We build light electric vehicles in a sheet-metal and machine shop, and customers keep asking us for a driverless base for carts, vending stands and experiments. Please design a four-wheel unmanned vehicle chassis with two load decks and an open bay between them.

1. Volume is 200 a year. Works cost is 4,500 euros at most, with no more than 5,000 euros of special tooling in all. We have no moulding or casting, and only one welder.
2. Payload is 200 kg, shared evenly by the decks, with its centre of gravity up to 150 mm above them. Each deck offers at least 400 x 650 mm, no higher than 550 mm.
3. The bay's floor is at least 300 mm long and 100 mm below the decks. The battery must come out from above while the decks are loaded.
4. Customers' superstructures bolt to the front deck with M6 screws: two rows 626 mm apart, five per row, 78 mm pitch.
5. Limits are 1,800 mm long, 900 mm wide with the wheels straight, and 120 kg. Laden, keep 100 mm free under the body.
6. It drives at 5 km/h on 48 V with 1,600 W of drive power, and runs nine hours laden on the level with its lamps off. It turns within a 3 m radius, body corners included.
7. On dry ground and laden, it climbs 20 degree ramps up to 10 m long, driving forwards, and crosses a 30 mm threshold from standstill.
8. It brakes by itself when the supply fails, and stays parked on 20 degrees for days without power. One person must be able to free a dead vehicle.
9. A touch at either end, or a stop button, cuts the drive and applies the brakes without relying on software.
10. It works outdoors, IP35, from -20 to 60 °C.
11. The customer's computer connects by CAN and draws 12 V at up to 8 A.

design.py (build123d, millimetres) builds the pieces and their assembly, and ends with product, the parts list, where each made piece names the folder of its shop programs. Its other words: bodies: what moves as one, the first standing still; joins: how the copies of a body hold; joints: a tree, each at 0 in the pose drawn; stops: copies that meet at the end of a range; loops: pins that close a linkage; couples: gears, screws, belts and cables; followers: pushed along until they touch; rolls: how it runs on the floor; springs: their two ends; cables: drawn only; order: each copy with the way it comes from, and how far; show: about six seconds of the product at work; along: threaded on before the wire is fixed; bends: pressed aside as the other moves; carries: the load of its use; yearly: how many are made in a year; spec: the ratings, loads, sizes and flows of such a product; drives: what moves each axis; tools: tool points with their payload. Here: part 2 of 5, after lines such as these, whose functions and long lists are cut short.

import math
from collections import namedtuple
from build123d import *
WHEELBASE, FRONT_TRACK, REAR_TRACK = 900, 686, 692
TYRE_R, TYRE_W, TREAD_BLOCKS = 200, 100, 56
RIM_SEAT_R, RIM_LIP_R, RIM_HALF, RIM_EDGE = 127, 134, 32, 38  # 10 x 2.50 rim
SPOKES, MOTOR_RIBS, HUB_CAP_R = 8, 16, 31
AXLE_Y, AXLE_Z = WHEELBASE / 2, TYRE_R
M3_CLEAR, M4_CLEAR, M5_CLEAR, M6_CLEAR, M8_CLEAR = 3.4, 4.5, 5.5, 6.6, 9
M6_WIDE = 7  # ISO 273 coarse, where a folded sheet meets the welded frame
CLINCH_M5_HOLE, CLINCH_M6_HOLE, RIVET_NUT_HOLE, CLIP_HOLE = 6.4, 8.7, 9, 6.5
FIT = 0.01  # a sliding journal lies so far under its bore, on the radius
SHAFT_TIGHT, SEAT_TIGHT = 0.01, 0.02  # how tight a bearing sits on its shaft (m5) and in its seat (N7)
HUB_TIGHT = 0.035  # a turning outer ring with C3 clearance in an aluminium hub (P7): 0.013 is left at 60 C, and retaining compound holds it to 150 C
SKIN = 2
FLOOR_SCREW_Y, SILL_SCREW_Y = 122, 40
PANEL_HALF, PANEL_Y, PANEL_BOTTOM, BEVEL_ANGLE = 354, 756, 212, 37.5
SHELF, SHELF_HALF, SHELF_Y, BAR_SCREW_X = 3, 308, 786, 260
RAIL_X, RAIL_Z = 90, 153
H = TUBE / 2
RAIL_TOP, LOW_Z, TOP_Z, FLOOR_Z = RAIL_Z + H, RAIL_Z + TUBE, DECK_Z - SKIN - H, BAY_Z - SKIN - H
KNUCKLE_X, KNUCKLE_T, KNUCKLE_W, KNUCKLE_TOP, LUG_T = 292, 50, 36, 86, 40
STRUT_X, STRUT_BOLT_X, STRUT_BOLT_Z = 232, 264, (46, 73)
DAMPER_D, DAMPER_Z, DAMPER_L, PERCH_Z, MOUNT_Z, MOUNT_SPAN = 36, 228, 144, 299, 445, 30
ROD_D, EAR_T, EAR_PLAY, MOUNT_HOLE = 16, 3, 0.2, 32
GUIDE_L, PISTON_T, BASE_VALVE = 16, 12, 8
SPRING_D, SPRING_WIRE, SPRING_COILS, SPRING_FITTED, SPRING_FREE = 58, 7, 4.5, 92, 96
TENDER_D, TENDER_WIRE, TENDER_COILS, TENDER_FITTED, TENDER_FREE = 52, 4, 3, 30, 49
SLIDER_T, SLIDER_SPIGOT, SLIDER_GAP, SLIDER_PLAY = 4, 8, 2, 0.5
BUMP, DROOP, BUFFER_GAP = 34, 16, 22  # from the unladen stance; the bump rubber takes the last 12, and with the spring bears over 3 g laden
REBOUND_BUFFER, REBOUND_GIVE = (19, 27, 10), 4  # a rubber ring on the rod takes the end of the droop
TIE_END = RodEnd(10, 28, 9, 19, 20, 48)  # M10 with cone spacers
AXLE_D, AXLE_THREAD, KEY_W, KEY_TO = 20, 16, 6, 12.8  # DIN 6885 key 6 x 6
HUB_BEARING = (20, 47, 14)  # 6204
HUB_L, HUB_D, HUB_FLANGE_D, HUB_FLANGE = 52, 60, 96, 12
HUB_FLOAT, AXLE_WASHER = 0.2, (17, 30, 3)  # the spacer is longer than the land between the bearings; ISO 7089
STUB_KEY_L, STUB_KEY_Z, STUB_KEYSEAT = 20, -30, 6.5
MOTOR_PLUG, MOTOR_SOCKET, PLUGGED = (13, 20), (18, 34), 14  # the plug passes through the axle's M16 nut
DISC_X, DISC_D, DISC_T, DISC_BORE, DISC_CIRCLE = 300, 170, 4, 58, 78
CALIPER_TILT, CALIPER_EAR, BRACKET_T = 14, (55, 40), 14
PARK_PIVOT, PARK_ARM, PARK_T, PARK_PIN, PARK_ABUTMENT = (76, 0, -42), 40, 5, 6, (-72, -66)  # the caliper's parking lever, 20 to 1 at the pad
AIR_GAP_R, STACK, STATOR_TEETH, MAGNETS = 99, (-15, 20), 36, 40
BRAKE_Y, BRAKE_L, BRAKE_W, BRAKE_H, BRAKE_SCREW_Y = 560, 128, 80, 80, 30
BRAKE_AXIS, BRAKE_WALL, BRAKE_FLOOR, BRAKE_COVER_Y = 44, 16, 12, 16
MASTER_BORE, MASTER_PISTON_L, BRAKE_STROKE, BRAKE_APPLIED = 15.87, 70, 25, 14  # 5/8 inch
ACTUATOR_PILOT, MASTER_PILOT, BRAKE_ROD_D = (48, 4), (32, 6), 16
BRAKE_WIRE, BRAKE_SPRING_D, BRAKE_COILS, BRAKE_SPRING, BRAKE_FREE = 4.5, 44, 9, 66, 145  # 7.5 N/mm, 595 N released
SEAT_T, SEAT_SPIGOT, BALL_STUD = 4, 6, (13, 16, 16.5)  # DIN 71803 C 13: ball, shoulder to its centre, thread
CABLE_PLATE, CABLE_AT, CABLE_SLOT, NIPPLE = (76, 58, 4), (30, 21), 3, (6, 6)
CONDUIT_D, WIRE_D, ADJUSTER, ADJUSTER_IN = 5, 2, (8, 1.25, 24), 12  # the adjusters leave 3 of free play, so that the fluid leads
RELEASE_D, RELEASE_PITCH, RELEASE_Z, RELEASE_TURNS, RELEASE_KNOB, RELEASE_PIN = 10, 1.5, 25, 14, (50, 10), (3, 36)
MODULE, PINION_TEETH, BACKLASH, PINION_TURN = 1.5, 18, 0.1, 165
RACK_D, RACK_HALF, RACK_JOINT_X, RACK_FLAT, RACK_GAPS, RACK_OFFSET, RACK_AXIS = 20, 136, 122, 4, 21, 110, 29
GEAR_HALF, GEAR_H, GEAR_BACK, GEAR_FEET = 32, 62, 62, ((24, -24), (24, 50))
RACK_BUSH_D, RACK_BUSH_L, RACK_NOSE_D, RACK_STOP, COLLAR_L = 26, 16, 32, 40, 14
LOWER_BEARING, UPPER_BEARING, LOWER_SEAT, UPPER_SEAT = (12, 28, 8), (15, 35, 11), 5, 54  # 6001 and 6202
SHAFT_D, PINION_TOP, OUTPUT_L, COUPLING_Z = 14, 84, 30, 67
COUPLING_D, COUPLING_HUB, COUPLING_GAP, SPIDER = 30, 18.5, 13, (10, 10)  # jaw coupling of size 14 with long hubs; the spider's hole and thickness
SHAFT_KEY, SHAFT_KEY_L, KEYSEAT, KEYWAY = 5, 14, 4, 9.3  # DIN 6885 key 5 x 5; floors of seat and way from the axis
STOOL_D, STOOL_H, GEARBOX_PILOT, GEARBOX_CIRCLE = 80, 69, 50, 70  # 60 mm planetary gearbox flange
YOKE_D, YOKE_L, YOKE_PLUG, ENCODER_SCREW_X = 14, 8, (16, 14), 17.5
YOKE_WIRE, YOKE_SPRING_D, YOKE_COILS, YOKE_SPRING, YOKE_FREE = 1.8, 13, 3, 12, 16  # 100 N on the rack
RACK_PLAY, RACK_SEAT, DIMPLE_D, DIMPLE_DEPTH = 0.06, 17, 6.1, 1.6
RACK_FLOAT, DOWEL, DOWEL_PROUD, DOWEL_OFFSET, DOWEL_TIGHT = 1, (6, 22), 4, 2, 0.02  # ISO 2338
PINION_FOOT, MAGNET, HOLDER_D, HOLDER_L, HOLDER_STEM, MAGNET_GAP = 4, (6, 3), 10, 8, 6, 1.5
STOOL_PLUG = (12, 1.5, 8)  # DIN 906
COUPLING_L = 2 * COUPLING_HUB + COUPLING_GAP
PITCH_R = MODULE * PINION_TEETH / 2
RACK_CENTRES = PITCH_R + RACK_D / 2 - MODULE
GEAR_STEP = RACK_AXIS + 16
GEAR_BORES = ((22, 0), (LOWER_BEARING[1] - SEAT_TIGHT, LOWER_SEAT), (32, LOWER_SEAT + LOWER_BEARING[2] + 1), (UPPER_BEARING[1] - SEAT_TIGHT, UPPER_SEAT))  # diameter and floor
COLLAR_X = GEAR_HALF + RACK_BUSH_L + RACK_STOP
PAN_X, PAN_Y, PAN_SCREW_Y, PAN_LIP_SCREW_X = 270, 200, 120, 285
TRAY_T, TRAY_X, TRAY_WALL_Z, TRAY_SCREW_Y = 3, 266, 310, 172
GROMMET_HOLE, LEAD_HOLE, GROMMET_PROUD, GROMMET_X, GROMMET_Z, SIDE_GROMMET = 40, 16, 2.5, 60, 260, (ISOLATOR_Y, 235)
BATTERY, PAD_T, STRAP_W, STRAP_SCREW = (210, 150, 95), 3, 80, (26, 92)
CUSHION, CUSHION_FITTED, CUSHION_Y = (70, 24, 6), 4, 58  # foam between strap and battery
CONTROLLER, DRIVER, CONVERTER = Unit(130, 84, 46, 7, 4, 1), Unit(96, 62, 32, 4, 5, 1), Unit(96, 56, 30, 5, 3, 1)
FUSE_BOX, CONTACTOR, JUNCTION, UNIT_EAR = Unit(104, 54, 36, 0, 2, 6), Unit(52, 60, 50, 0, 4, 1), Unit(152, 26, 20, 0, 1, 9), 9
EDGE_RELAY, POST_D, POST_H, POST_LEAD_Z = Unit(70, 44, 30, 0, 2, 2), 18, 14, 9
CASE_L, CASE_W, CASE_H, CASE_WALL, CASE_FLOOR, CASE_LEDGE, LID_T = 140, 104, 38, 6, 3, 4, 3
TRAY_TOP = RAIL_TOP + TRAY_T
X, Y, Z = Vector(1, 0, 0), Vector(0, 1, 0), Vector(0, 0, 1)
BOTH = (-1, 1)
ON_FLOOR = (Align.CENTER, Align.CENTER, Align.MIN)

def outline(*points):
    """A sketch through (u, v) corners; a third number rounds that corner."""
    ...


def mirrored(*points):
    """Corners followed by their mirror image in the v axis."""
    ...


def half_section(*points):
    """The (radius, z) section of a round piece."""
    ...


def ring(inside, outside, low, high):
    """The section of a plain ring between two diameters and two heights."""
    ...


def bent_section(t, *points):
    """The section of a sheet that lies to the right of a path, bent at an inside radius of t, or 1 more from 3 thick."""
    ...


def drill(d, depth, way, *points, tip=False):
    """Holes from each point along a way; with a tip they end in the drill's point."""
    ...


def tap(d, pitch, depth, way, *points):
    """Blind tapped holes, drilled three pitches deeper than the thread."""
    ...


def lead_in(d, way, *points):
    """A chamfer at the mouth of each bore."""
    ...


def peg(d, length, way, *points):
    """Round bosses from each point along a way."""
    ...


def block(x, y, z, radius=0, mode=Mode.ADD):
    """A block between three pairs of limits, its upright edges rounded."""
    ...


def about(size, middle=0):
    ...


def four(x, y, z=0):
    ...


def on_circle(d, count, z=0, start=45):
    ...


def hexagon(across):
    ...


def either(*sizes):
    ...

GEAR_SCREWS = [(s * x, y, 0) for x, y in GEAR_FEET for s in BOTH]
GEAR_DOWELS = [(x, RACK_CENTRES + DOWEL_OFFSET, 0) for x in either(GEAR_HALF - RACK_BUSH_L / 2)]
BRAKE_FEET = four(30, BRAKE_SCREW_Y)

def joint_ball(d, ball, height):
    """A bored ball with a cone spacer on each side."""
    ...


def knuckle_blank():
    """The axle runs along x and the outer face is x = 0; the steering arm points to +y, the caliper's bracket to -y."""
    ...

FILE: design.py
def make_left_knuckle():
    """Front left and rear right."""
    with BuildPart() as part:
        add(knuckle_blank())
        block((-KNUCKLE_T, 0), (0, KEY_TO), about(KEY_W), mode=Mode.SUBTRACT)
    return part.part


def make_right_knuckle():
    """Front right and rear left."""
    with BuildPart() as part:
        add(mirror(knuckle_blank(), Plane.XZ, mode=Mode.PRIVATE))
        block((-KNUCKLE_T, 0), (0, KEY_TO), about(KEY_W), mode=Mode.SUBTRACT)
    return part.part


SLIDER_Z = PERCH_Z + TENDER_FITTED
SPRING_Z = SLIDER_Z + SLIDER_T
CAP_Z, CAP_SPIGOT, MOUNT_BALL, MOUNT_BALL_H = SPRING_Z + SPRING_FITTED, 5, 22, 24
GLAND_UNDER, BUFFER_Z = DAMPER_L - GUIDE_L, DAMPER_Z + DAMPER_L + BUFFER_GAP
REBOUND_SEAT = GLAND_UNDER - DROOP + REBOUND_GIVE - REBOUND_BUFFER[2]
SPRING_PILOT_R, EAR_IN = SPRING_D / 2 - SPRING_WIRE - 0.5, (KNUCKLE_W + EAR_PLAY) / 2


def make_damper_body():
    """Tube, spring perch and the two ears that take the knuckle, bevelled at their mouth. Its guide bush, its base valve and the gas room between its twin walls are drawn solid"""
    r, perch, gland, tip = DAMPER_D / 2, PERCH_Z - DAMPER_Z, ROD_D / 2 + 0.05, STRUT_BOLT_X - STRUT_X + 12
    bolts = [AXLE_Z + z - DAMPER_Z for z in STRUT_BOLT_Z]
    ear = outline((-6, 4), (tip, 4, 8), (tip, bolts[1] + 13, 8), (-6, bolts[1] + 13))
    with BuildPart() as part:
        for s in BOTH:
            extrude(Plane.XZ.offset(s * (EAR_IN + EAR_T / 2)) * ear, EAR_T / 2, both=True)
            block((-6, 6), sorted((s * (r - 2), s * EAR_IN)), (4, bolts[1] + 13))
        revolve(half_section((0, 0), (r, 0, 3), (r, perch - 10), (29, perch - 3), (29, perch), (SPRING_PILOT_R, perch), (SPRING_PILOT_R, perch + CAP_SPIGOT), (r, perch + CAP_SPIGOT), (r, DAMPER_L, 2), (gland, DAMPER_L),
                             (gland, GLAND_UNDER), (15, GLAND_UNDER), (15, BASE_VALVE), (0, BASE_VALVE)), Axis.Z)
        extrude(outline((tip - 3, -EAR_IN), (tip, -EAR_IN - 1), (tip, EAR_IN + 1), (tip - 3, EAR_IN)), perch, mode=Mode.SUBTRACT)
        drill(8.2, 2 * KNUCKLE_W, Y, *((STRUT_BOLT_X - STRUT_X, -KNUCKLE_W, z) for z in bolts))
    return part.part


def make_damper_rod():
    """The piston runs at the tube's foot; a collar far above it carries the rebound buffer and ends the droop. The shoulder carries the spring cap; the top nut takes 25 N m."""
    piston, shoulder, top = BASE_VALVE + BUMP, CAP_Z - CAP_SPIGOT - DAMPER_Z, MOUNT_Z + 26 - DAMPER_Z
    r, neck, collar, stop = ROD_D / 2, REBOUND_BUFFER[0] / 2, REBOUND_BUFFER[1] / 2, GLAND_UNDER - DROOP
    with BuildPart() as part:
        revolve(half_section((0, piston), (14.95, piston), (14.95, piston + PISTON_T), (r, piston + PISTON_T), (r, REBOUND_SEAT - 3), (collar, REBOUND_SEAT - 3), (collar, REBOUND_SEAT), (neck, REBOUND_SEAT),
                             (neck, stop), (r, stop), (r, shoulder), (5, shoulder), (5, top), (0, top)), Axis.Z)
    return part.part


def make_rebound_buffer():
    bore, outside, height = REBOUND_BUFFER
    with BuildPart() as part:
        revolve(half_section((bore / 2, 0), (outside / 2, 0), (outside / 2 - 2, height), (bore / 2, height)), Axis.Z)
    return part.part


def make_bump_rubber():
    top, bore = CAP_Z - CAP_SPIGOT - BUFFER_Z, ROD_D / 2 - 0.2
    with BuildPart() as part:
        revolve(half_section((bore, 0), (13, 0, 2), (16, 7, 4), (13.5, 12, 2), (17, 18, 4), (17, top), (bore, top)), Axis.Z)
    return part.part


def make_road_spring():
    with BuildPart() as part:
        revolve(ring(SPRING_D - 2 * SPRING_WIRE, SPRING_D, 0, SPRING_FITTED), Axis.Z)
    return part.part


def make_tender_spring():
    with BuildPart() as part:
        revolve(ring(TENDER_D - 2 * TENDER_WIRE, TENDER_D, 0, TENDER_FITTED), Axis.Z)
    return part.part


def make_spring_slider():
    """Runs on the damper's tube between the two springs; its skirt sits down on the perch before the tender spring closes."""
    bore, pilot, r = (DAMPER_D + SLIDER_PLAY) / 2, SPRING_PILOT_R, SPRING_D / 2
    foot, top = CAP_SPIGOT + SLIDER_GAP - TENDER_FITTED, SLIDER_T + SLIDER_SPIGOT
    with BuildPart() as part:
        revolve(half_section((bore + 0.5, foot), (pilot - 0.5, foot), (pilot, foot + 0.5), (pilot, 0), (r, 0), (r, SLIDER_T), (pilot, SLIDER_T), (pilot, top - 1), (pilot - 1, top), (bore, top), (bore, foot + 0.5)), Axis.Z)
    return part.part


def make_spring_cap():
    top, spigot = MOUNT_Z - MOUNT_BALL_H / 2 - CAP_Z, SPRING_PILOT_R
    with BuildPart() as part:
        revolve(half_section((5.1, -CAP_SPIGOT), (spigot - 1, -CAP_SPIGOT), (spigot, 1 - CAP_SPIGOT), (spigot, 0), (31, 0), (31, 4), (9, top), (5.1, top)), Axis.Z)
    return part.part


def make_top_mount():
    """A spherical bearing in an oval flange, with a pilot for the strut beam."""
    seat, pilot = TOP_Z - H - MOUNT_Z, MOUNT_HOLE / 2 - 0.25
    with BuildPart() as part:
        with BuildSketch(Plane.XY.offset(seat)):
            SlotCenterToCenter(2 * MOUNT_SPAN, 22)
            Circle(21)
        extrude(amount=-seat - 5)
        revolve(half_section((13, seat), (pilot, seat), (pilot, seat + 2), (pilot - 1, seat + 3), (13, seat + 3)), Axis.Z)
        Sphere(MOUNT_BALL / 2 + 0.03, mode=Mode.SUBTRACT)
        drill(26, seat - 5, -Z, (0, 0, seat))
        drill(8, seat + 5, -Z, *((x, 0, seat) for x in either(MOUNT_SPAN)))
    return part.part


def make_top_ball():
    return joint_ball(10, MOUNT_BALL, MOUNT_BALL_H)


# ---------------------------------------------------------------- wheels and brakes: z runs outboard

AXLE_NUT_END = -KNUCKLE_T - 24
DISC_OFF = DISC_X - KNUCKLE_X


def make_tyre():
    """A 90/80-10 road tyre at its greatest width, with three grooves round it and notched shoulders. Its valve is left off"""
    w, r = TYRE_W / 2, TYRE_R
    half = ((RIM_HALF - 7, RIM_SEAT_R), (RIM_HALF, RIM_SEAT_R), (RIM_HALF, RIM_LIP_R), (RIM_EDGE + 1, RIM_LIP_R), (w + 2, 162, 45), (w - 2, r - 2, 14), (21, r - 0.5), (20, r - 4), (16, r - 4), (15, r - 0.3), (2.5, r), (2, r - 4))
    room = ((RIM_HALF - 7, RIM_SEAT_R + 1), (RIM_HALF - 5, 138), (w - 4, 162, 30), (w - 9, r - 11, 12))
    wall = mirrored(*half) + tuple((-p[0], *p[1:]) for p in room) + tuple(reversed(room))
    notch = Plane.XZ * outline((r - 4, 25), (r + 1, 25), (r + 1, w + 2), (r - 16, w + 2), (r - 13, w - 4), (r - 6, w - 10))
    cutter = Solid.extrude(notch.moved(Pos(0, -1.75, 0)), Y * 3.5)
    with BuildPart() as part:
        revolve(half_section(*((p[1], p[0], *p[2:]) for p in wall)), Axis.Z)
        add([Rot(0, 0, 360 * k / TREAD_BLOCKS) * Rot(flip, 0, 0) * cutter for k in range(TREAD_BLOCKS) for flip in (0, 180)], mode=Mode.SUBTRACT)
    return part.part


def rim_section(*inside):
    """Bead seats, lips and well of a 10 inch rim, closed by its inner corners from inboard to outboard."""
    bed = ((RIM_EDGE, RIM_LIP_R - 7), (RIM_EDGE, RIM_LIP_R, 2), (RIM_HALF, RIM_LIP_R), (RIM_HALF, RIM_SEAT_R), (20, RIM_SEAT_R), (11, 117))
    return half_section(*((p[1], p[0], *p[2:]) for p in mirrored(*bed)), *inside)


RIM_BACK = DISC_X + DISC_T + HUB_FLANGE - FRONT_TRACK / 2
HUB_CAP_Z = 26


def make_front_rim():
    """Eight dished spokes that widen toward the rim; four bosses behind them take the wheel screws."""
    dish = half_section((HUB_D / 2, 12), (60, 9, 80), (114, 18), (114, 31), (98, 31, 30), (62, 21, 60), (HUB_D / 2 + 5, HUB_CAP_Z), (HUB_D / 2, HUB_CAP_Z))
    spoke = outline(*((p[1], p[0], *p[2:]) for p in mirrored((5, 28), (3.5, 60, 100), (6, 92, 60), (12, 116))))
    with BuildPart() as part:
        extrude([Rot(0, 0, 360 * k / SPOKES) * spoke for k in range(SPOKES)], RIM_EDGE)
        revolve(dish, Axis.Z, mode=Mode.INTERSECT)
        revolve(rim_section((122, -RIM_HALF), (122, -22), (112, -12), (112, 31)), Axis.Z)
        revolve(ring(HUB_D, HUB_D + 10, RIM_BACK, HUB_CAP_Z), Axis.Z)
        peg(15, 13 - RIM_BACK, Z, *on_circle(DISC_CIRCLE, 4, RIM_BACK))
        drill(8, 24, Z, *on_circle(DISC_CIRCLE, 4, RIM_BACK))
    return part.part


def make_hub_cap():  # its spring clips are drawn as a plain skirt
    r, bore = HUB_CAP_R, HUB_D / 2
    with BuildPart() as part:
        revolve(half_section((0, 13), (r - 9, 13, 2), (r - 7, 11), (r, 10, 3), (r, 0), (bore, 0), (bore, -10), (bore - 2, -10), (bore - 2, 8), (0, 11)), Axis.Z)
    return part.part


def make_front_hub():
    """z = 0 is the inboard end, where the disc is centred."""
    seat, width, spigot, flange, barrel = (HUB_BEARING[1] - HUB_TIGHT) / 2, HUB_BEARING[2], DISC_BORE / 2 - 0.1, HUB_FLANGE_D / 2, HUB_D / 2 - 0.03
    face, land = DISC_T + HUB_FLANGE, HUB_L - width - HUB_FLOAT
    with BuildPart() as part:
        revolve(half_section((seat + 0.5, 0), (spigot - 0.5, 0), (spigot, 0.5), (spigot, DISC_T), (flange - 0.5, DISC_T), (flange, DISC_T + 0.5), (flange, face - 0.5), (flange - 0.5, face), (barrel, face),
                             (barrel, HUB_L - 1), (barrel - 1, HUB_L), (seat + 0.5, HUB_L), (seat, HUB_L - 0.5), (seat, land), (seat - 3, land), (seat - 3, width), (seat, width), (seat, 0.5)), Axis.Z)
        drill(8.5, HUB_FLANGE, Z, *on_circle(DISC_CIRCLE, 4, DISC_T))
    return part.part


def make_hub_spacer():
    with BuildPart() as part:
        revolve(ring(AXLE_D + 0.5, 27, 0, HUB_L - 2 * HUB_BEARING[2]), Axis.Z)
    return part.part


STUB_SHOULDER, STUB_END, STUB_RELIEF, STUB_RUN_OUT = DISC_OFF + HUB_L - 1, DISC_OFF + HUB_L + 25, 4, 3


def stub_key(mode=Mode.ADD, width=KEY_W):
    """A round-ended key, or its seat, on the +y side of a stub axle."""
    r = width / 2
    low, high = about(STUB_KEY_L - KEY_W + width, STUB_KEY_Z)
    extrude(Plane.XZ.offset(-STUB_KEYSEAT) * outline(*mirrored((r, low, r), (r, high, r))), -KEY_W, mode=mode)


def make_stub_key():
    with BuildPart() as part:
        stub_key(width=KEY_W - 2 * FIT)
    return part.part


def make_stub_axle():
    """z = 0 is where the collar seats on the knuckle; a key keeps it from turning under its nuts. M16 at each end: the outer thread runs out under the hub's washer."""
    r, t, root, back = AXLE_D / 2 - FIT, AXLE_THREAD / 2, AXLE_THREAD / 2 - 1.5, 5 - KNUCKLE_T
    with BuildPart() as part:
        revolve(half_section((0, AXLE_NUT_END), (root, AXLE_NUT_END), (t, AXLE_NUT_END + 1.5), (t, back - STUB_RELIEF), (root, back - STUB_RELIEF), (root, back), (r - 0.5, back), (r, back + 0.5), (r, 0), (13.5, 0),
                             (13.5, DISC_OFF), (r, DISC_OFF), (r, STUB_SHOULDER - 0.5), (r - 0.5, STUB_SHOULDER), (t, STUB_SHOULDER), (t, STUB_END - 1.5), (root, STUB_END), (0, STUB_END)), Axis.Z)
        stub_key(Mode.SUBTRACT)
    return part.part


def make_brake_disc():
    with BuildPart() as part:
        with BuildSketch():
            Circle(DISC_D / 2)
            Circle(DISC_BORE / 2, mode=Mode.SUBTRACT)
            with Locations(*on_circle(DISC_CIRCLE, 4)):
                Circle(8.5 / 2, mode=Mode.SUBTRACT)
            with PolarLocations(49, 4):
                SlotOverall(34, 13, rotation=90, mode=Mode.SUBTRACT)
            with Locations(*on_circle(DISC_D - 18, 12, start=0), *on_circle(DISC_D - 36, 12, start=15)):
                Circle(3, mode=Mode.SUBTRACT)
        extrude(amount=DISC_T)
    return part.part


CALIPER_PORT, HOSE_FERRULE = (92, 14, -28), 46
PARK_SWING = math.degrees(BRAKE_STROKE / PARK_ARM)
PARK_EYE = Vector(PARK_PIVOT) + (X * PARK_ARM).rotate(Axis.Y, -PARK_SWING / 2)
PARK_LINE = PARK_PIVOT[0] + PARK_ARM - 1


def make_caliper():  # piston and pads are drawn in one with the body, and the bleed nipple is left off
    """x runs out from the axle, z = 0 is the knuckle's outer face. Behind the piston, a fork holds the parking lever and an arm its cable's conduit."""
    out, across = CALIPER_EAR
    pivot = Vector(PARK_PIVOT)
    ear_z, slot = (-BRACKET_T - 10, -BRACKET_T), (DISC_OFF - 0.3, DISC_OFF + DISC_T + 0.3)
    with BuildPart() as part:
        block((66, 99), about(54), (2, 25), 12)
        block((84, 99), about(40), (CALIPER_PORT[2], 2), 6)
        peg(36, 2 - CALIPER_PORT[2], -Z, (76, 0, 2))
        yoke = ((across + 9, out - 9, 8.5), (across + 9, out + 10, 8), (16, 84))
        extrude(Plane.XY.offset(ear_z[0]) * outline(*((p[1], p[0], *p[2:]) for p in mirrored((22, out + 2), (across - 9, out - 9, 6), *yoke))), 10)
        block((0, DISC_D / 2 + 2), about(60), slot, mode=Mode.SUBTRACT)
        drill(8.5, 10, Z, *((out, s * across, ear_z[0]) for s in BOTH))
        block(about(16, pivot.X), about(16), (PARK_ABUTMENT[0], CALIPER_PORT[2]), 2)
        block(about(16, pivot.X), about(PARK_T + 0.2), about(20, pivot.Z), mode=Mode.SUBTRACT)
        block((pivot.X, PARK_LINE + 7), about(14), PARK_ABUTMENT, 3)
        drill(PARK_PIN + 0.1, 16, Y, pivot - Y * 8)
        drill(CONDUIT_D + 0.2, 4, Z, (PARK_LINE, 0, PARK_ABUTMENT[0]))
        drill(WIRE_D + 1, 6, Z, (PARK_LINE, 0, PARK_ABUTMENT[0]))
    return part.part


def make_parking_lever():  # its cam, its return spring and the piston's self-adjuster are left out
    """Pushes the caliper's piston without fluid; x runs from its pin to the cable's eye."""
    with BuildPart() as part:
        extrude(Plane.XZ * outline((-7, -7, 6.5), (PARK_ARM + 4, -3.5, 3), (PARK_ARM + 4, 3.5, 3), (-7, 7, 6.5)), PARK_T / 2, both=True)
        peg(PARK_PIN, 16, Y, (0, -8, 0))
    return part.part


# Hub motor: z = 0 is the middle of the wheel
MOTOR_SEAT = KNUCKLE_X - REAR_TRACK / 2
MOTOR_DISC = DISC_X - REAR_TRACK / 2
MOTOR_BEARINGS, MOTOR_SHELL, MOTOR_BORE = (-36, 19), (-21, 26), 11
BACK_IRON_R = AIR_GAP_R + 4


def make_motor_axle():
    """Hollow for the leads; a round-ended key takes the torque into the knuckle."""
    r, t, end, back = AXLE_D / 2, AXLE_THREAD / 2, MOTOR_SEAT + AXLE_NUT_END, MOTOR_SEAT - KNUCKLE_T + 3
    inner, outer, width = *MOTOR_BEARINGS, HUB_BEARING[2]
    with BuildPart() as part:
        revolve(half_section((0, end), (t - 1, end), (t, end + 1), (t, back), (r - 1, back), (r - FIT, back + 1), (r - FIT, MOTOR_SEAT), (14, MOTOR_SEAT), (14, inner), (r, inner), (r, inner + width), (13, inner + width), (13, outer), (r, outer), (r, outer + width), (0, outer + width)), Axis.Z)
        key = KEY_W / 2 - 2 * FIT
        extrude(Plane.XZ * outline(*mirrored((key, back + 4, key), (key, MOTOR_SEAT - 3, key))), 0.2 - KEY_TO)
        drill(MOTOR_BORE - 2, -end - 10, Z, (0, 0, end))
        drill(MOTOR_BORE - 2, 14, X, (0, 0, -14))
    return part.part


def keyed_plug(play=0.0):
    """The section of a hub motor's plug, with its flat."""
    r = MOTOR_PLUG[0] / 2 + play
    return (Face(Wire.make_circle(r)) & Face.make_rect(2 * r, 2 * r).moved(Pos(0, -1))).face()


def make_motor_plug():
    """Three phases and the Hall sensors, potted into the axle's end at z = 0."""
    with BuildPart() as part:
        extrude(keyed_plug(), MOTOR_PLUG[1])
        chamfer(part.edges().group_by(Axis.Z)[-1], 0.5)
        peg(MOTOR_BORE - 2, 10, -Z, (0, 0, 0))
    return part.part


def make_motor_socket():
    """The end of the motor's cable; it is pushed on once the axle's nut is tight, and seals on the plug."""
    d, length = MOTOR_SOCKET
    with BuildPart() as part:
        revolve(half_section((0, 0), (d / 2, 0), (d / 2, length - 10), (6, length), (0, length)), Axis.Z)
        extrude(keyed_plug(-0.3), PLUGGED, mode=Mode.SUBTRACT)
    return part.part


def make_motor_stator():
    """Laminations with 36 teeth on a spider."""
    low, high = STACK
    slot = outline(*((p[1], p[0]) for p in mirrored((3.2, 75), (4.9, 95), (1.2, 96.5), (1.2, AIR_GAP_R + 1))))
    with BuildPart() as part:
        revolve(half_section((13, -6), (20, -6), (20, 0), (66, 0), (66, low), (AIR_GAP_R, low), (AIR_GAP_R, high), (66, high), (66, 5), (20, 5), (20, 14), (13, 14)), Axis.Z)
        extrude([Rot(0, 0, 360 * k / STATOR_TEETH) * slot for k in range(STATOR_TEETH)], high, both=True, mode=Mode.SUBTRACT)
        drill(28, 5, Z, *on_circle(88, 6))
    return part.part


def make_motor_winding():
    low, high = STACK
    side = outline(*((p[1], p[0]) for p in mirrored((3, 76), (4.6, 94))))
    with BuildPart() as part:
        extrude([Pos(0, 0, low) * Rot(0, 0, 360 * k / STATOR_TEETH) * side for k in range(STATOR_TEETH)], high - low)
        for face, s in ((low, -1), (high, 1)):
            revolve(half_section((75, face), (95, face), (95, face + s * 4.5, 3), (75, face + s * 4.5, 3)), Axis.Z)
    return part.part


def make_motor_hall_board():
    with BuildPart() as part:
        revolve(ring(134, 149, STACK[0] - 1.6, STACK[0]), Axis.Z, 50)
    return part.part


def make_motor_magnets():
    """Forty poles."""
    gap = outline((AIR_GAP_R, -0.6), (BACK_IRON_R - 0.8, -0.6), (BACK_IRON_R - 0.8, 0.6), (AIR_GAP_R, 0.6))
    with BuildPart() as part:
        revolve(ring(2 * AIR_GAP_R + 1.2, 2 * BACK_IRON_R, *STACK), Axis.Z)
        extrude([Rot(0, 0, 360 * k / MAGNETS) * gap for k in range(MAGNETS)], STACK[1], both=True, mode=Mode.SUBTRACT)
    return part.part


def make_motor_rim():
    """The rim is the rotor's back iron."""
    low, high = MOTOR_SHELL
    with BuildPart() as part:
        revolve(rim_section((122, -RIM_HALF), (120, low), (BACK_IRON_R, low), (BACK_IRON_R, high), (118, high), (122, RIM_HALF)), Axis.Z)
    return part.part


def make_motor_inner_cover():
    low, seat, face = MOTOR_SHELL[0], HUB_BEARING[1] / 2, MOTOR_DISC + DISC_T
    with BuildPart() as part:
        revolve(half_section((21, MOTOR_DISC), (DISC_BORE / 2 - 0.1, MOTOR_DISC), (DISC_BORE / 2 - 0.1, face), (48, face), (48, low - 4), (114, low - 4), (114, low), (seat, low), (seat, MOTOR_BEARINGS[0]), (21, MOTOR_BEARINGS[0])), Axis.Z)
        drill(8, 19, Z, *on_circle(DISC_CIRCLE, 4, face))
    return part.part


def make_motor_outer_cover():
    """Radial ribs, a ring of screw heads and the boss of the outer bearing."""
    high, seat, top = MOTOR_SHELL[1], HUB_BEARING[1] / 2, MOTOR_BEARINGS[1] + HUB_BEARING[2]
    rib = Plane.XZ * outline((30, high + 2), (100, high + 2), (100, high + 6), (30, top + 3))
    with BuildPart() as part:
        revolve(half_section((0, top + 1), (21, top + 1), (21, top), (seat, top), (seat, MOTOR_BEARINGS[1] + 1), (31, MOTOR_BEARINGS[1] + 1), (34, high), (115, high), (115, high + 4), (104, high + 4), (103, high + 7),
                             (98, high + 7), (97, high + 3), (36, high + 3), (33, top + 4), (0, top + 4)), Axis.Z)
        extrude([Rot(0, 0, 360 * k / MOTOR_RIBS) * rib for k in range(MOTOR_RIBS)], 2.5, both=True)
        peg(8, 3, Z, *on_circle(219, 8, high + 4, start=11))
    return part.part


def make_motor_cap():
    with BuildPart() as part:
        revolve(half_section((0, 0), (HUB_CAP_R - 1, 0), (HUB_CAP_R - 1, 6, 3), (HUB_CAP_R - 9, 7), (HUB_CAP_R - 11, 9, 2), (0, 9)), Axis.Z)
    return part.part


def make_motor_seal():
    with BuildPart() as part:
        revolve(half_section((14.05, 0), (21, 0), (21, 7), (19.5, 7), (19.5, 1.5), (16, 1.5), (16, 5), (14.05, 5)), Axis.Z)
    return part.part


def bearing_ring(size, outer):
    bore, outside, width = size
    split_d = round(bore + 0.32 * (outside - bore), 1)
    with BuildPart() as part:
        revolve(ring(split_d + 0.1, outside, 0, width) if outer else ring(bore, split_d, 0, width), Axis.Z)
    return part.part


# Brake unit, drawn released: x runs along the stroke from the middle of the housing
BRAKE_FACE, BRAKE_ROOM = BRAKE_L / 2, BRAKE_L / 2 - BRAKE_WALL
BRAKE_FLANGE, SENSOR_X, ACTUATOR_END, ROD_INSIDE = 8, (100, 135), -210, 75
SPRING_FOOT = ACTUATOR_PILOT[1] - BRAKE_FACE
SEAT_X = SPRING_FOOT + BRAKE_SPRING
STUD_X = SEAT_X + SEAT_T + CABLE_PLATE[2]
PISTON_X = STUD_X + BALL_STUD[1] + BALL_STUD[0] / 2
BRAKE_PILOT_D = BRAKE_SPRING_D - 2 * BRAKE_WIRE - 1
CABLE_LINES = [Vector(0, y, z) for y, z, _ in four(*CABLE_AT)]
BRAKE_COVER_SCREWS = four(BRAKE_FACE - BRAKE_WALL / 2, BRAKE_COVER_Y, BRAKE_H)
RELEASE_TIP, RELEASE_TRAVEL = STUD_X + BRAKE_STROKE + 1, RELEASE_TURNS * RELEASE_PITCH
RELEASE_L = PANEL_Y + GROMMET_PROUD + RELEASE_TRAVEL + RELEASE_KNOB[1] - BRAKE_Y - RELEASE_TIP
RELEASE_THREAD, RELEASE_PIN_Z = BRAKE_FACE - RELEASE_TIP + RELEASE_TRAVEL + 5, RELEASE_L - RELEASE_KNOB[1] / 2


def make_brake_housing():
    """A cradle round the spring; its two walls hold the cylinders in line by their pilots, which are bored in one set-up. One wall takes the cables' adjusters, the other the release screw."""
    near, far = (Vector(x, 0, BRAKE_AXIS) for x in either(BRAKE_FACE))
    with BuildPart() as part:
        block(about(BRAKE_L), about(BRAKE_W), (0, BRAKE_H))
        block(about(2 * BRAKE_ROOM), about(BRAKE_W), (BRAKE_FLOOR, BRAKE_H), mode=Mode.SUBTRACT)
        for way, end, (d, depth) in ((X, near, ACTUATOR_PILOT), (-X, far, MASTER_PILOT)):
            drill(d, BRAKE_WALL, way, end)
            lead_in(d, way, end)
            drill(6, BRAKE_WALL, way, *(end + Y * y for y in either(BRAKE_SCREW_Y)))
        drill(ADJUSTER[0], BRAKE_WALL, X, *(near + line for line in CABLE_LINES))
        drill(RELEASE_D, BRAKE_WALL, -X, far + Z * RELEASE_Z)
        drill(6, BRAKE_FLOOR, Z, *BRAKE_FEET)
        tap(4, 0.7, 10, -Z, *BRAKE_COVER_SCREWS)
    return part.part


def make_brake_cover():
    """Keeps fingers and stones out of the cradle, which drains under its skirts."""
    side = BRAKE_W / 2 + SKIN
    with BuildPart() as part:
        extrude(Plane.YZ * bent_section(SKIN, (side, BRAKE_FLOOR - 4), (side, BRAKE_H), (-side, BRAKE_H), (-side, BRAKE_FLOOR - 4)), BRAKE_FACE, both=True)
        drill(M4_CLEAR, SKIN, Z, *BRAKE_COVER_SCREWS)
    return part.part


def brake_flange(s, pilot):
    """A cylinder's flange on the housing's face, with its two ears and its pilot."""
    face = (s * BRAKE_FACE, 0, 0)
    extrude(Plane.YZ.offset(s * BRAKE_FACE) * outline(*mirrored((BRAKE_SCREW_Y + 9, -12, 9), (BRAKE_SCREW_Y + 9, 12, 9))), s * BRAKE_FLANGE)
    peg(pilot[0] + 6, BRAKE_FLANGE, s * X, face)
    peg(pilot[0] - 0.06, pilot[1], -s * X, face)
    drill(M6_CLEAR, BRAKE_FLANGE, s * X, *((s * BRAKE_FACE, y, 0) for y in either(BRAKE_SCREW_Y)))


def make_brake_actuator():
    """A ball screw cylinder with its motor folded back above it. Its brake grips only while it is fed, so without power the spring, or the release screw, runs the ball screw round."""
    gear = ACTUATOR_END + 20
    with BuildPart() as part:
        brake_flange(-1, ACTUATOR_PILOT)
        peg(BRAKE_PILOT_D, SEAT_SPIGOT, X, (SPRING_FOOT, 0, 0))
        block((gear, -BRAKE_FACE - BRAKE_FLANGE), about(42), about(42))
        block((ACTUATOR_END, gear), about(46), (-23, 72), 4)
        peg(44, 95, X, (gear, 0, 48))
        drill(BRAKE_ROD_D + 0.1, ROD_INSIDE + SEAT_SPIGOT, X, (SPRING_FOOT - ROD_INSIDE, 0, 0))
    return part.part


def make_brake_rod():
    with BuildPart() as part:
        peg(BRAKE_ROD_D, ROD_INSIDE + BRAKE_SPRING, -X, (SEAT_X, 0, 0))
        drill(8, 16, -X, (SEAT_X, 0, 0))
    return part.part


def make_brake_spring():
    with BuildPart() as part:
        revolve(ring(BRAKE_SPRING_D - 2 * BRAKE_WIRE, BRAKE_SPRING_D, 0, BRAKE_SPRING), Axis.Z)
    return part.part


def make_brake_spring_seat():
    """Centred on the rod, whose end is z = 0, and clamped to it by the ball stud."""
    r, spigot, rod = BRAKE_SPRING_D / 2, BRAKE_PILOT_D / 2, (BRAKE_ROD_D + 0.25) / 2
    with BuildPart() as part:
        revolve(half_section((rod + 0.5, -SEAT_SPIGOT), (spigot - 1, -SEAT_SPIGOT), (spigot, 1 - SEAT_SPIGOT), (spigot, 0), (r, 0), (r, SEAT_T - 0.5), (r - 0.5, SEAT_T), (4.1, SEAT_T), (4.1, 0),
                             (rod, 0), (rod, 0.5 - SEAT_SPIGOT)), Axis.Z)
    return part.part


def make_cable_plate():
    """Clamped to the spring's seat by the ball stud; each corner has a slot for a parking cable."""
    width, height, t = CABLE_PLATE
    with BuildPart() as part:
        with BuildSketch():
            RectangleRounded(width, height, 3)
            Circle(8.3 / 2, mode=Mode.SUBTRACT)
            with GridLocations(width, 2 * CABLE_AT[1], 2, 2):
                SlotCenterToCenter(width - 2 * CABLE_AT[0], CABLE_SLOT, mode=Mode.SUBTRACT)
        extrude(amount=t)
    return part.part


def make_cable_nipple():
    """Swaged on the wire; its neck lies in the plate's slot."""
    (d, length), neck = NIPPLE, CABLE_SLOT / 2 - 0.1
    with BuildPart() as part:
        revolve(half_section((0, -CABLE_PLATE[2]), (neck, -CABLE_PLATE[2]), (neck, 0), (d / 2, 0), (d / 2, length, 1), (0, length)), Axis.Z)
    return part.part


def make_cable_adjuster():
    """A hollow screw that seats a conduit; z = 0 is its tip."""
    d, pitch, length = ADJUSTER
    with BuildPart() as part:
        revolve(half_section((0, 0), (d / 2 - 0.6, 0), (d / 2, 0.6), (d / 2, length), (0, length)), Axis.Z)
        extrude(Plane.XY.offset(length) * hexagon(10), 8)
        drill(WIRE_D + 1, length, Z, (0, 0, 0))
        drill(CONDUIT_D + 0.2, 8, Z, (0, 0, length))
    return part.part


def make_release_screw():
    """z = 0 is its tip, which pushes on the cable plate. In service it is backed out tight against the nut on that tip."""
    with BuildPart() as part:
        Cylinder(RELEASE_D / 2, RELEASE_L, align=ON_FLOOR)
        chamfer(part.edges().filter_by(GeomType.CIRCLE), 1)
        drill(RELEASE_PIN[0], RELEASE_D, X, (-RELEASE_D / 2, 0, RELEASE_PIN_Z))
    return part.part


def make_release_knob():
    d, t = RELEASE_KNOB
    with BuildPart() as part:
        Cylinder(d / 2, t, align=ON_FLOOR)
        chamfer(part.edges().filter_by(GeomType.CIRCLE), 1)
        drill(16, t, Z, *on_circle(d + 4, 6, start=0))
        drill(RELEASE_D + 0.05, t, Z, (0, 0, 0))
        drill(RELEASE_PIN[0], d, X, (-d / 2, 0, t / 2))
    return part.part


def make_ball_stud():
    """Its ball bears on the flat end of the master piston, which so takes no side load."""
    ball, centre, length = BALL_STUD
    with BuildPart() as part:
        revolve(half_section(*shank(8, length), (ball / 2, 0), (ball / 2, 1), (4, 1), (4, centre), (0, centre)), Axis.Z)
        extrude(Plane.XY.offset(1) * hexagon(11), 4)
        with Locations((0, 0, centre)):
            Sphere(ball / 2)
    return part.part


def make_master_cylinder():
    """Tandem, with two sensor ports on +y, and two outlets and its reservoir on -y."""
    middle, mouth = sum(SENSOR_X) / 2, BRAKE_FACE - MASTER_PILOT[1]
    with BuildPart() as part:
        brake_flange(1, MASTER_PILOT)
        peg(32, 85, X, (BRAKE_FACE + BRAKE_FLANGE, 0, 0))
        peg(18, 44, Y, *((x, -22, 0) for x in SENSOR_X))
        block(about(55, middle), about(36, -26), (12, 52), 8)
        peg(12, 12, Z, *((x, -14, 0) for x in SENSOR_X))
        peg(30, 10, Z, (middle, -26, 52))
        drill(MASTER_BORE, PISTON_X + MASTER_PISTON_L + BRAKE_STROKE - mouth, X, (mouth, 0, 0))
        drill(10, 11, -Y, *((x, 22, 0) for x in SENSOR_X))
    return part.part


def make_master_piston():  # both pistons are drawn as one, without their return springs
    with BuildPart() as part:
        peg(MASTER_BORE - 0.05, MASTER_PISTON_L, X, (PISTON_X, 0, 0))
    return part.part


def make_pressure_sensor():
    with BuildPart() as part:
        extrude(hexagon(19), 8)
        revolve(half_section((0, -9), (5, -9), (5, 0), (9, 0), (9, 26), (5, 28), (5, 34), (0, 34)), Axis.Z)
    return part.part


# ---------------------------------------------------------------- steering gear: the pinion stands on z and the rack lies along x

STOOL_SCREWS = on_circle(GEARBOX_CIRCLE, 4)
TEETH_Z = about(22, RACK_AXIS)
GEAR_SEATS = ((GEAR_BORES[3][0], GEAR_H), (GEAR_BORES[1][0], GEAR_BORES[2][1]))  # diameter and mouth of each bearing seat
MAGNET_Z = PINION_FOOT - HOLDER_L
SET_SCREW_Z = (COUPLING_Z + 8, COUPLING_Z + COUPLING_L - 8)
COLLAR_SCREW_X, DIMPLE_FLOOR = COLLAR_X + COLLAR_L / 2, (RACK_D - RACK_PLAY) / 2 - DIMPLE_DEPTH


def make_steering_housing():
    with BuildPart() as part:
        block(about(2 * GEAR_HALF), (-GEAR_HALF, GEAR_BACK), (0, GEAR_H), 5)
        block(about(2 * GEAR_HALF), (STOOL_D / 2 + 2, GEAR_BACK), (GEAR_STEP, GEAR_H), mode=Mode.SUBTRACT)
        for d, floor in GEAR_BORES:
            drill(d, GEAR_H, Z, (0, 0, floor))
        for d, mouth in GEAR_SEATS:
            lead_in(d, -Z, (0, 0, mouth))
        drill(DOWEL[0] - DOWEL_TIGHT, DOWEL[1] - DOWEL_PROUD, Z, *GEAR_DOWELS)
        drill(RACK_BUSH_D, 2 * GEAR_HALF, X, (-GEAR_HALF, RACK_CENTRES, RACK_AXIS))
        drill(YOKE_D, GEAR_BACK - RACK_CENTRES, -Y, (0, GEAR_BACK, RACK_AXIS))
        drill(*YOKE_PLUG, -Y, (0, GEAR_BACK, RACK_AXIS))
        tap(5, 0.8, 14.5, -Z, *(p + Z * GEAR_H for p in STOOL_SCREWS))
        tap(6, 1, 12, Z, *GEAR_SCREWS)
        tap(3, 0.5, 7, Z, *((x, 0, 0) for x in either(ENCODER_SCREW_X)))
    return part.part


def make_rack_bush():
    """Pressed into the housing, and clocked by a dowel in a hole off its middle; its nose carries the bellows and stops the collar.
    The bore is relieved on -y: only the rack's smooth back runs on bronze, and the yoke can push the teeth into mesh."""
    bore, plug, nose = RACK_D / 2, RACK_BUSH_D / 2 + 0.02, RACK_NOSE_D / 2
    with BuildPart() as part:
        revolve(half_section((bore + 0.5, -RACK_BUSH_L), (plug - 0.5, -RACK_BUSH_L), (plug, 1 - RACK_BUSH_L), (plug, 0), (nose, 0), (nose, RACK_BUSH_L - 0.5), (nose - 0.5, RACK_BUSH_L),
                             (bore + 0.5, RACK_BUSH_L), (bore, RACK_BUSH_L - 0.5), (bore, 0.5 - RACK_BUSH_L)), Axis.Z)
        drill(RACK_D, 2 * RACK_BUSH_L, Z, (0, -RACK_FLOAT, -RACK_BUSH_L))
        drill(DOWEL[0] + 0.3, 2 * nose, X, (-nose, DOWEL_OFFSET, -RACK_BUSH_L / 2))
    return part.part

def make_rack():
    """Teeth on -y; at each end a flat and a tapped hole for a rod end, and a dimple for the collar's screw."""
    pitch, slope, line = math.pi * MODULE, math.tan(math.radians(20)), MODULE - RACK_D / 2
    gap = mirrored(*((pitch / 4 + BACKLASH / 2 - depth * slope, line + depth) for depth in (-1.2 * MODULE, 1.25 * MODULE)))
    with BuildPart() as part:
        peg(RACK_D - RACK_PLAY, 2 * RACK_HALF, X, (-RACK_HALF, 0, 0))
        chamfer(part.edges().filter_by(GeomType.CIRCLE), 1)
        extrude([Pos(pitch * (k - RACK_GAPS // 2), 0) * outline(*gap) for k in range(RACK_GAPS)], RACK_D, both=True, mode=Mode.SUBTRACT)
        for s in BOTH:
            block(sorted((s * (RACK_JOINT_X - RACK_SEAT), s * RACK_HALF)), about(RACK_D), (RACK_FLAT, RACK_D), mode=Mode.SUBTRACT)
        drill(TIE_END.d, RACK_D, -Z, *((x, 0, RACK_FLAT) for x in either(RACK_JOINT_X)))
        drill(DIMPLE_D, RACK_D / 2 - DIMPLE_FLOOR, -Y, *((x, RACK_D / 2, 0) for x in either(COLLAR_SCREW_X)), tip=True)
    return part.part


def pinion_teeth():
    """Involute teeth of 20 degrees, one of them pointing to +y."""
    base, root, tip = PITCH_R * math.cos(math.radians(20)), PITCH_R - 1.25 * MODULE, PITCH_R + MODULE
    involute = lambda r: math.tan(math.acos(base / r)) - math.acos(base / r)
    half = lambda r: math.degrees((math.pi * MODULE / 2 - BACKLASH) / (2 * PITCH_R) + involute(PITCH_R) - involute(max(r, base)))
    spot = lambda r, angle: Vector(0, r).rotate(Axis.Z, angle)
    radii, step, edges = [base + (tip - base) * (k / 5) ** 1.5 for k in range(6)], 360 / PINION_TEETH, []
    for a in (step * k for k in range(PINION_TEETH)):
        for s in BOTH:
            edges.append(Edge.make_line(spot(root, a + s * half(root)), spot(base, a + s * half(base))))
            edges.append(Edge.make_spline([spot(r, a + s * half(r)) for r in radii]))
        edges.append(Edge.make_three_point_arc(spot(tip, a - half(tip)), spot(tip, a), spot(tip, a + half(tip))))
        edges.append(Edge.make_three_point_arc(spot(root, a + half(root)), spot(root, a + step / 2), spot(root, a + step - half(root))))
    return Face(Wire(edges))


def pinion_shaft(stock=0.0):
    """stock is what the lathe leaves on the journals for grinding."""
    low, up, shaft = (LOWER_BEARING[0] + SHAFT_TIGHT) / 2 + stock, (UPPER_BEARING[0] + SHAFT_TIGHT) / 2 + stock, SHAFT_D / 2 - FIT
    shoulder, top = LOWER_SEAT + LOWER_BEARING[2], UPPER_SEAT + UPPER_BEARING[2]
    recess, floor = MAGNET[0] / 2 + 0.05, PINION_FOOT + HOLDER_STEM + 0.5
    return half_section((0, floor), (recess, floor), (recess, PINION_FOOT), (low - 0.8, PINION_FOOT), (low, PINION_FOOT + 0.8), (low, shoulder), (8, shoulder), (8, TEETH_Z[0] - 1), (9, TEETH_Z[0]), (11, TEETH_Z[0]), (11, TEETH_Z[1]), (10, TEETH_Z[1] + 1), (10, UPPER_SEAT), (up, UPPER_SEAT), (up, top), (shaft, top + 1),
                        (shaft, PINION_TOP - 0.5), (shaft - 0.5, PINION_TOP), (0, PINION_TOP))


def shaft_key(z, mode=Mode.ADD, width=SHAFT_KEY):
    """A round-ended key, or its seat, on the +x side of a shaft."""
    r = width / 2
    low, high = about(SHAFT_KEY_L - SHAFT_KEY + width, z)
    extrude(Plane.YZ.offset(KEYSEAT) * outline(*mirrored((r, low, r), (r, high, r))), SHAFT_KEY, mode=mode)


def make_pinion_key():
    with BuildPart() as part:
        shaft_key(SET_SCREW_Z[0], width=SHAFT_KEY - 2 * FIT)
    return part.part


def make_pinion():
    """A recess below for the magnet's holder, a keyseat above for the coupling."""
    with BuildPart() as part:
        revolve(pinion_shaft(), Axis.Z)
        extrude(Plane.XY.offset(TEETH_Z[0]) * pinion_teeth(), TEETH_Z[1] - TEETH_Z[0], dir=Z)
        shaft_key(SET_SCREW_Z[0], Mode.SUBTRACT)
    return part.part


def make_magnet_holder():
    """Keeps the encoder's magnet 5 clear of the pinion's steel; z = 0 is the pinion's end."""
    r, stem, recess, floor = HOLDER_D / 2, MAGNET[0] / 2 + 0.02, MAGNET[0] / 2 + 0.05, MAGNET[1] - HOLDER_L
    with BuildPart() as part:
        revolve(half_section((0, floor), (recess, floor), (recess, -HOLDER_L), (r - 0.5, -HOLDER_L), (r, 0.5 - HOLDER_L), (r, 0), (stem, 0), (stem, HOLDER_STEM - 0.5), (stem - 0.5, HOLDER_STEM), (0, HOLDER_STEM)), Axis.Z)
    return part.part


def make_stool_plug():  # its taper is left off
    return set_screw(STOOL_PLUG[0], STOOL_PLUG[2])


def make_motor_stool():
    """Centred on the upper bearing, which it keeps in; the coupling's upper screw is reached through a plugged hole in its side. Both faces take liquid gasket."""
    r, seat, pilot, lip = STOOL_D / 2, UPPER_BEARING[1] / 2 + 0.02, GEARBOX_PILOT / 2 + 0.02, UPPER_SEAT + UPPER_BEARING[2] - GEAR_H + 0.2
    with BuildPart() as part:
        revolve(half_section((seat + 0.5, 0), (r - 1, 0), (r, 1), (r, STOOL_H - 1), (r - 1, STOOL_H), (pilot + 0.5, STOOL_H), (pilot, STOOL_H - 0.5), (pilot, 10), (16, 10), (16, lip), (seat, lip), (seat, 0.5)), Axis.Z)
        drill(M5_CLEAR, STOOL_H, Z, *STOOL_SCREWS)
        drill(STOOL_PLUG[0], r, X, (0, 0, SET_SCREW_Z[1] - GEAR_H))
    return part.part


def coupling_jaws(turn):
    """The plan of a hub's two jaws."""
    return [Rot(0, 0, turn + half_turn) * outline(*mirrored((2.5, SHAFT_D / 2 + 0.5), (6, COUPLING_D / 2 + 1))) for half_turn in (0, 180)]


def make_coupling_hub():
    """Bored and keyed through, with a set screw over the key; its jaws stand on its inner face, and neither shaft reaches so far."""
    with BuildPart() as part:
        extrude([Pos(0, 0, COUPLING_HUB) * jaw for jaw in coupling_jaws(45)], (COUPLING_GAP + SPIDER[1]) / 2)
        Cylinder(COUPLING_D / 2, COUPLING_L, align=ON_FLOOR, mode=Mode.INTERSECT)
        revolve(ring(SHAFT_D, COUPLING_D, 0, COUPLING_HUB), Axis.Z)
        block((0, KEYWAY), about(SHAFT_KEY), (0, COUPLING_HUB), mode=Mode.SUBTRACT)
        drill(6, COUPLING_D / 2, X, (0, 0, SET_SCREW_Z[0] - COUPLING_Z))
    return part.part


def make_coupling_spider():
    with BuildPart() as part:
        revolve(ring(SPIDER[0], COUPLING_D, *about(SPIDER[1])), Axis.Z)
        extrude(coupling_jaws(45) + coupling_jaws(-45), SPIDER[1], both=True, mode=Mode.SUBTRACT)
    return part.part


def make_steering_motor():
    """z = 0 is the gearbox's flange."""
    with BuildPart() as part:
        block(about(62), about(62), (0, 8), 5)
        revolve(half_section((0, -3), (GEARBOX_PILOT / 2, -3), (GEARBOX_PILOT / 2, 8), (28, 8), (28, 58), (26, 58), (26, 61), (28.5, 61), (28.5, 132, 3), (20, 132), (20, 142, 3), (0, 142)), Axis.Z)
        block(about(22), (24, 36), (106, 126), 2)
        drill(M5_CLEAR, 8, Z, *STOOL_SCREWS)
        drill(SHAFT_D + 0.1, 33, Z, (0, 0, -3))
    return part.part


def make_steering_output():
    with BuildPart() as part:
        peg(SHAFT_D - 2 * FIT, 29.9 + OUTPUT_L, Z, (0, 0, -OUTPUT_L))
        shaft_key(SET_SCREW_Z[1] - GEAR_H - STOOL_H, width=SHAFT_KEY - 2 * FIT)
    return part.part


def make_steering_encoder():
    """Centred in the housing by its pilot, on liquid gasket; the magnet turns in its recess."""
    pilot, recess, floor = GEAR_BORES[0][0] / 2 - 0.05, HOLDER_D / 2 + 2, MAGNET_Z - MAGNET_GAP
    with BuildPart() as part:
        revolve(half_section((0, -14), (22, -14, 1), (22, 0), (pilot, 0), (pilot, 2.2), (pilot - 0.8, 3), (recess, 3), (recess, floor), (0, floor)), Axis.Z)
        drill(M3_CLEAR, 14, -Z, *((x, 0, 0) for x in either(ENCODER_SCREW_X)))
    return part.part


def make_yoke():
    with BuildPart() as part:
        Cylinder(YOKE_D / 2 - 0.1, YOKE_L, align=ON_FLOOR)
        chamfer(part.edges().filter_by(GeomType.CIRCLE), 0.5)
    return part.part


def make_yoke_spring():
    with BuildPart() as part:
        revolve(ring(YOKE_SPRING_D - 2 * YOKE_WIRE, YOKE_SPRING_D, 0, YOKE_SPRING), Axis.Z)
    return part.part


def make_rack_collar():
    with BuildPart() as part:
        revolve(ring(RACK_D, RACK_NOSE_D, 0, COLLAR_L), Axis.Z)  # DIN 705 A 20
        drill(6, RACK_NOSE_D, Y, (0, 0, COLLAR_L / 2))
    return part.part


def make_bellows():
    r, length = RACK_NOSE_D / 2 - 0.5, COLLAR_X + COLLAR_L - GEAR_HALF
    inside = [(r, 0), (r, 8)] + [(r + (8.8 if k % 2 else 1.3), 8 + (length - 14) * k / 12) for k in range(1, 12)] + [(r, length - 6), (r, length)]
    with BuildPart() as part:
        revolve(half_section(*inside, *((radius + 1.5, z) for radius, z in reversed(inside))), Axis.Z)
        for z in (4, length - 3):  # a band clamp on each cuff, drawn in one with the rubber
            revolve(ring(2 * r + 2, 2 * r + 4.5, *about(4, z)), Axis.Z)
    return part.part


# ---------------------------------------------------------------- belly box and electrics

PAN_BOTTOM, PAN_TOP = RAIL_Z - H - SKIN, FLOOR_Z - H
UPRIGHT = Rot(0, 0, 90)
CONTROLLERS = [Pos(x, 98, TRAY_TOP) * UPRIGHT for x in (205, -205)]
STEERING_DRIVER, BRAKE_DRIVER = (Pos(0, y, TRAY_TOP) for y in either(142))
CONVERTER_AT, FUSE_BOX_AT, CONTACTOR_AT = (Pos(-190, y, TRAY_TOP) for y in (-155, -88, -18))
CASE_AT, EDGE_RELAY_AT = Pos(208, -92, TRAY_TOP) * UPRIGHT, Pos(136, 60, TRAY_TOP) * Rot(0, 0, -90)
TRAY_UNITS = [*((place, CONTROLLER.length) for place in CONTROLLERS), (STEERING_DRIVER, DRIVER.length), (BRAKE_DRIVER, DRIVER.length), (CONVERTER_AT, CONVERTER.length),
              (FUSE_BOX_AT, FUSE_BOX.length), (CONTACTOR_AT, CONTACTOR.length), (CASE_AT, CASE_L), (EDGE_RELAY_AT, EDGE_RELAY.length)]
UNIT_SCREWS = [(place * Pos(x, 0, 0)).position for place, length in TRAY_UNITS for x in either(length / 2 + UNIT_EAR)]
STRAP_SCREWS = [Vector(p) for p in four(*STRAP_SCREW, TRAY_TOP)]
EAR_H = 4


def make_belly_pan():
    lip = PAN_LIP_SCREW_X + 12
    with BuildPart() as part:
        extrude(Plane.XZ * bent_section(SKIN, *mirrored((lip, PAN_TOP - SKIN), (PAN_X, PAN_TOP - SKIN), (PAN_X, PAN_BOTTOM))[:3],
                                        (-PAN_X, PAN_BOTTOM), (-PAN_X, PAN_TOP - SKIN), (-lip, PAN_TOP - SKIN)), PAN_Y, both=True)
        drill(M6_WIDE, SKIN, Z, *four(RAIL_X, PAN_SCREW_Y, PAN_BOTTOM), *four(PAN_LIP_SCREW_X, FLOOR_SCREW_Y, PAN_TOP - SKIN))
        drill(8, SKIN, Z, *four(PAN_X - 30, PAN_Y - 30, PAN_BOTTOM))  # drains
        drill(GROMMET_HOLE, SKIN, X, (-PAN_X, *SIDE_GROMMET))
    return part.part


def make_tray():
    """The heat plate of the electrics; its ends shield the belly box, which drains and is not sealed."""
    with BuildPart() as part:
        extrude(Plane.YZ * bent_section(TRAY_T, (PAN_Y, TRAY_WALL_Z), (PAN_Y, RAIL_TOP), (-PAN_Y, RAIL_TOP), (-PAN_Y, TRAY_WALL_Z)), TRAY_X, both=True)
        drill(M6_WIDE, TRAY_T, Z, *four(RAIL_X, TRAY_SCREW_Y, RAIL_TOP))
        drill(CLINCH_M5_HOLE, TRAY_T, -Z, *UNIT_SCREWS, *STRAP_SCREWS)
        drill(GROMMET_HOLE, 2 * PAN_Y, Y, *((x, -PAN_Y, GROMMET_Z) for x in either(GROMMET_X)))
    return part.part


def grommet(hole, wall):
    r = hole / 2
    with BuildPart() as part:
        revolve(half_section((r - 3, GROMMET_PROUD, 1), (r + 3, GROMMET_PROUD, 1), (r + 3, 0), (r, 0), (r, -wall), (r + 1, -wall), (r - 1, -wall - 3), (r - 3, -wall - 3)), Axis.Z)
    return part.part


def make_tray_grommet():
    return grommet(GROMMET_HOLE, TRAY_T)


def make_pan_grommet():
    return grommet(GROMMET_HOLE, SKIN)


def make_shelf_grommet():
    return grommet(LEAD_HOLE, SHELF)


def make_release_grommet():
    return grommet(LEAD_HOLE, SKIN)


BATTERY_POSTS = [(-84, y, BATTERY[2]) for y in either(40)]
STRAP_H = PAD_T + BATTERY[2] + CUSHION_FITTED


def make_battery():
    length, width, height = BATTERY
    with BuildPart() as part:
        block(about(length), about(width), (0, height), 8)
        chamfer(part.edges().group_by(Axis.Z)[-1], 3)
        peg(POST_D, POST_H, Z, *BATTERY_POSTS)  # each post is drawn in one with its lug and bolt
    return part.part
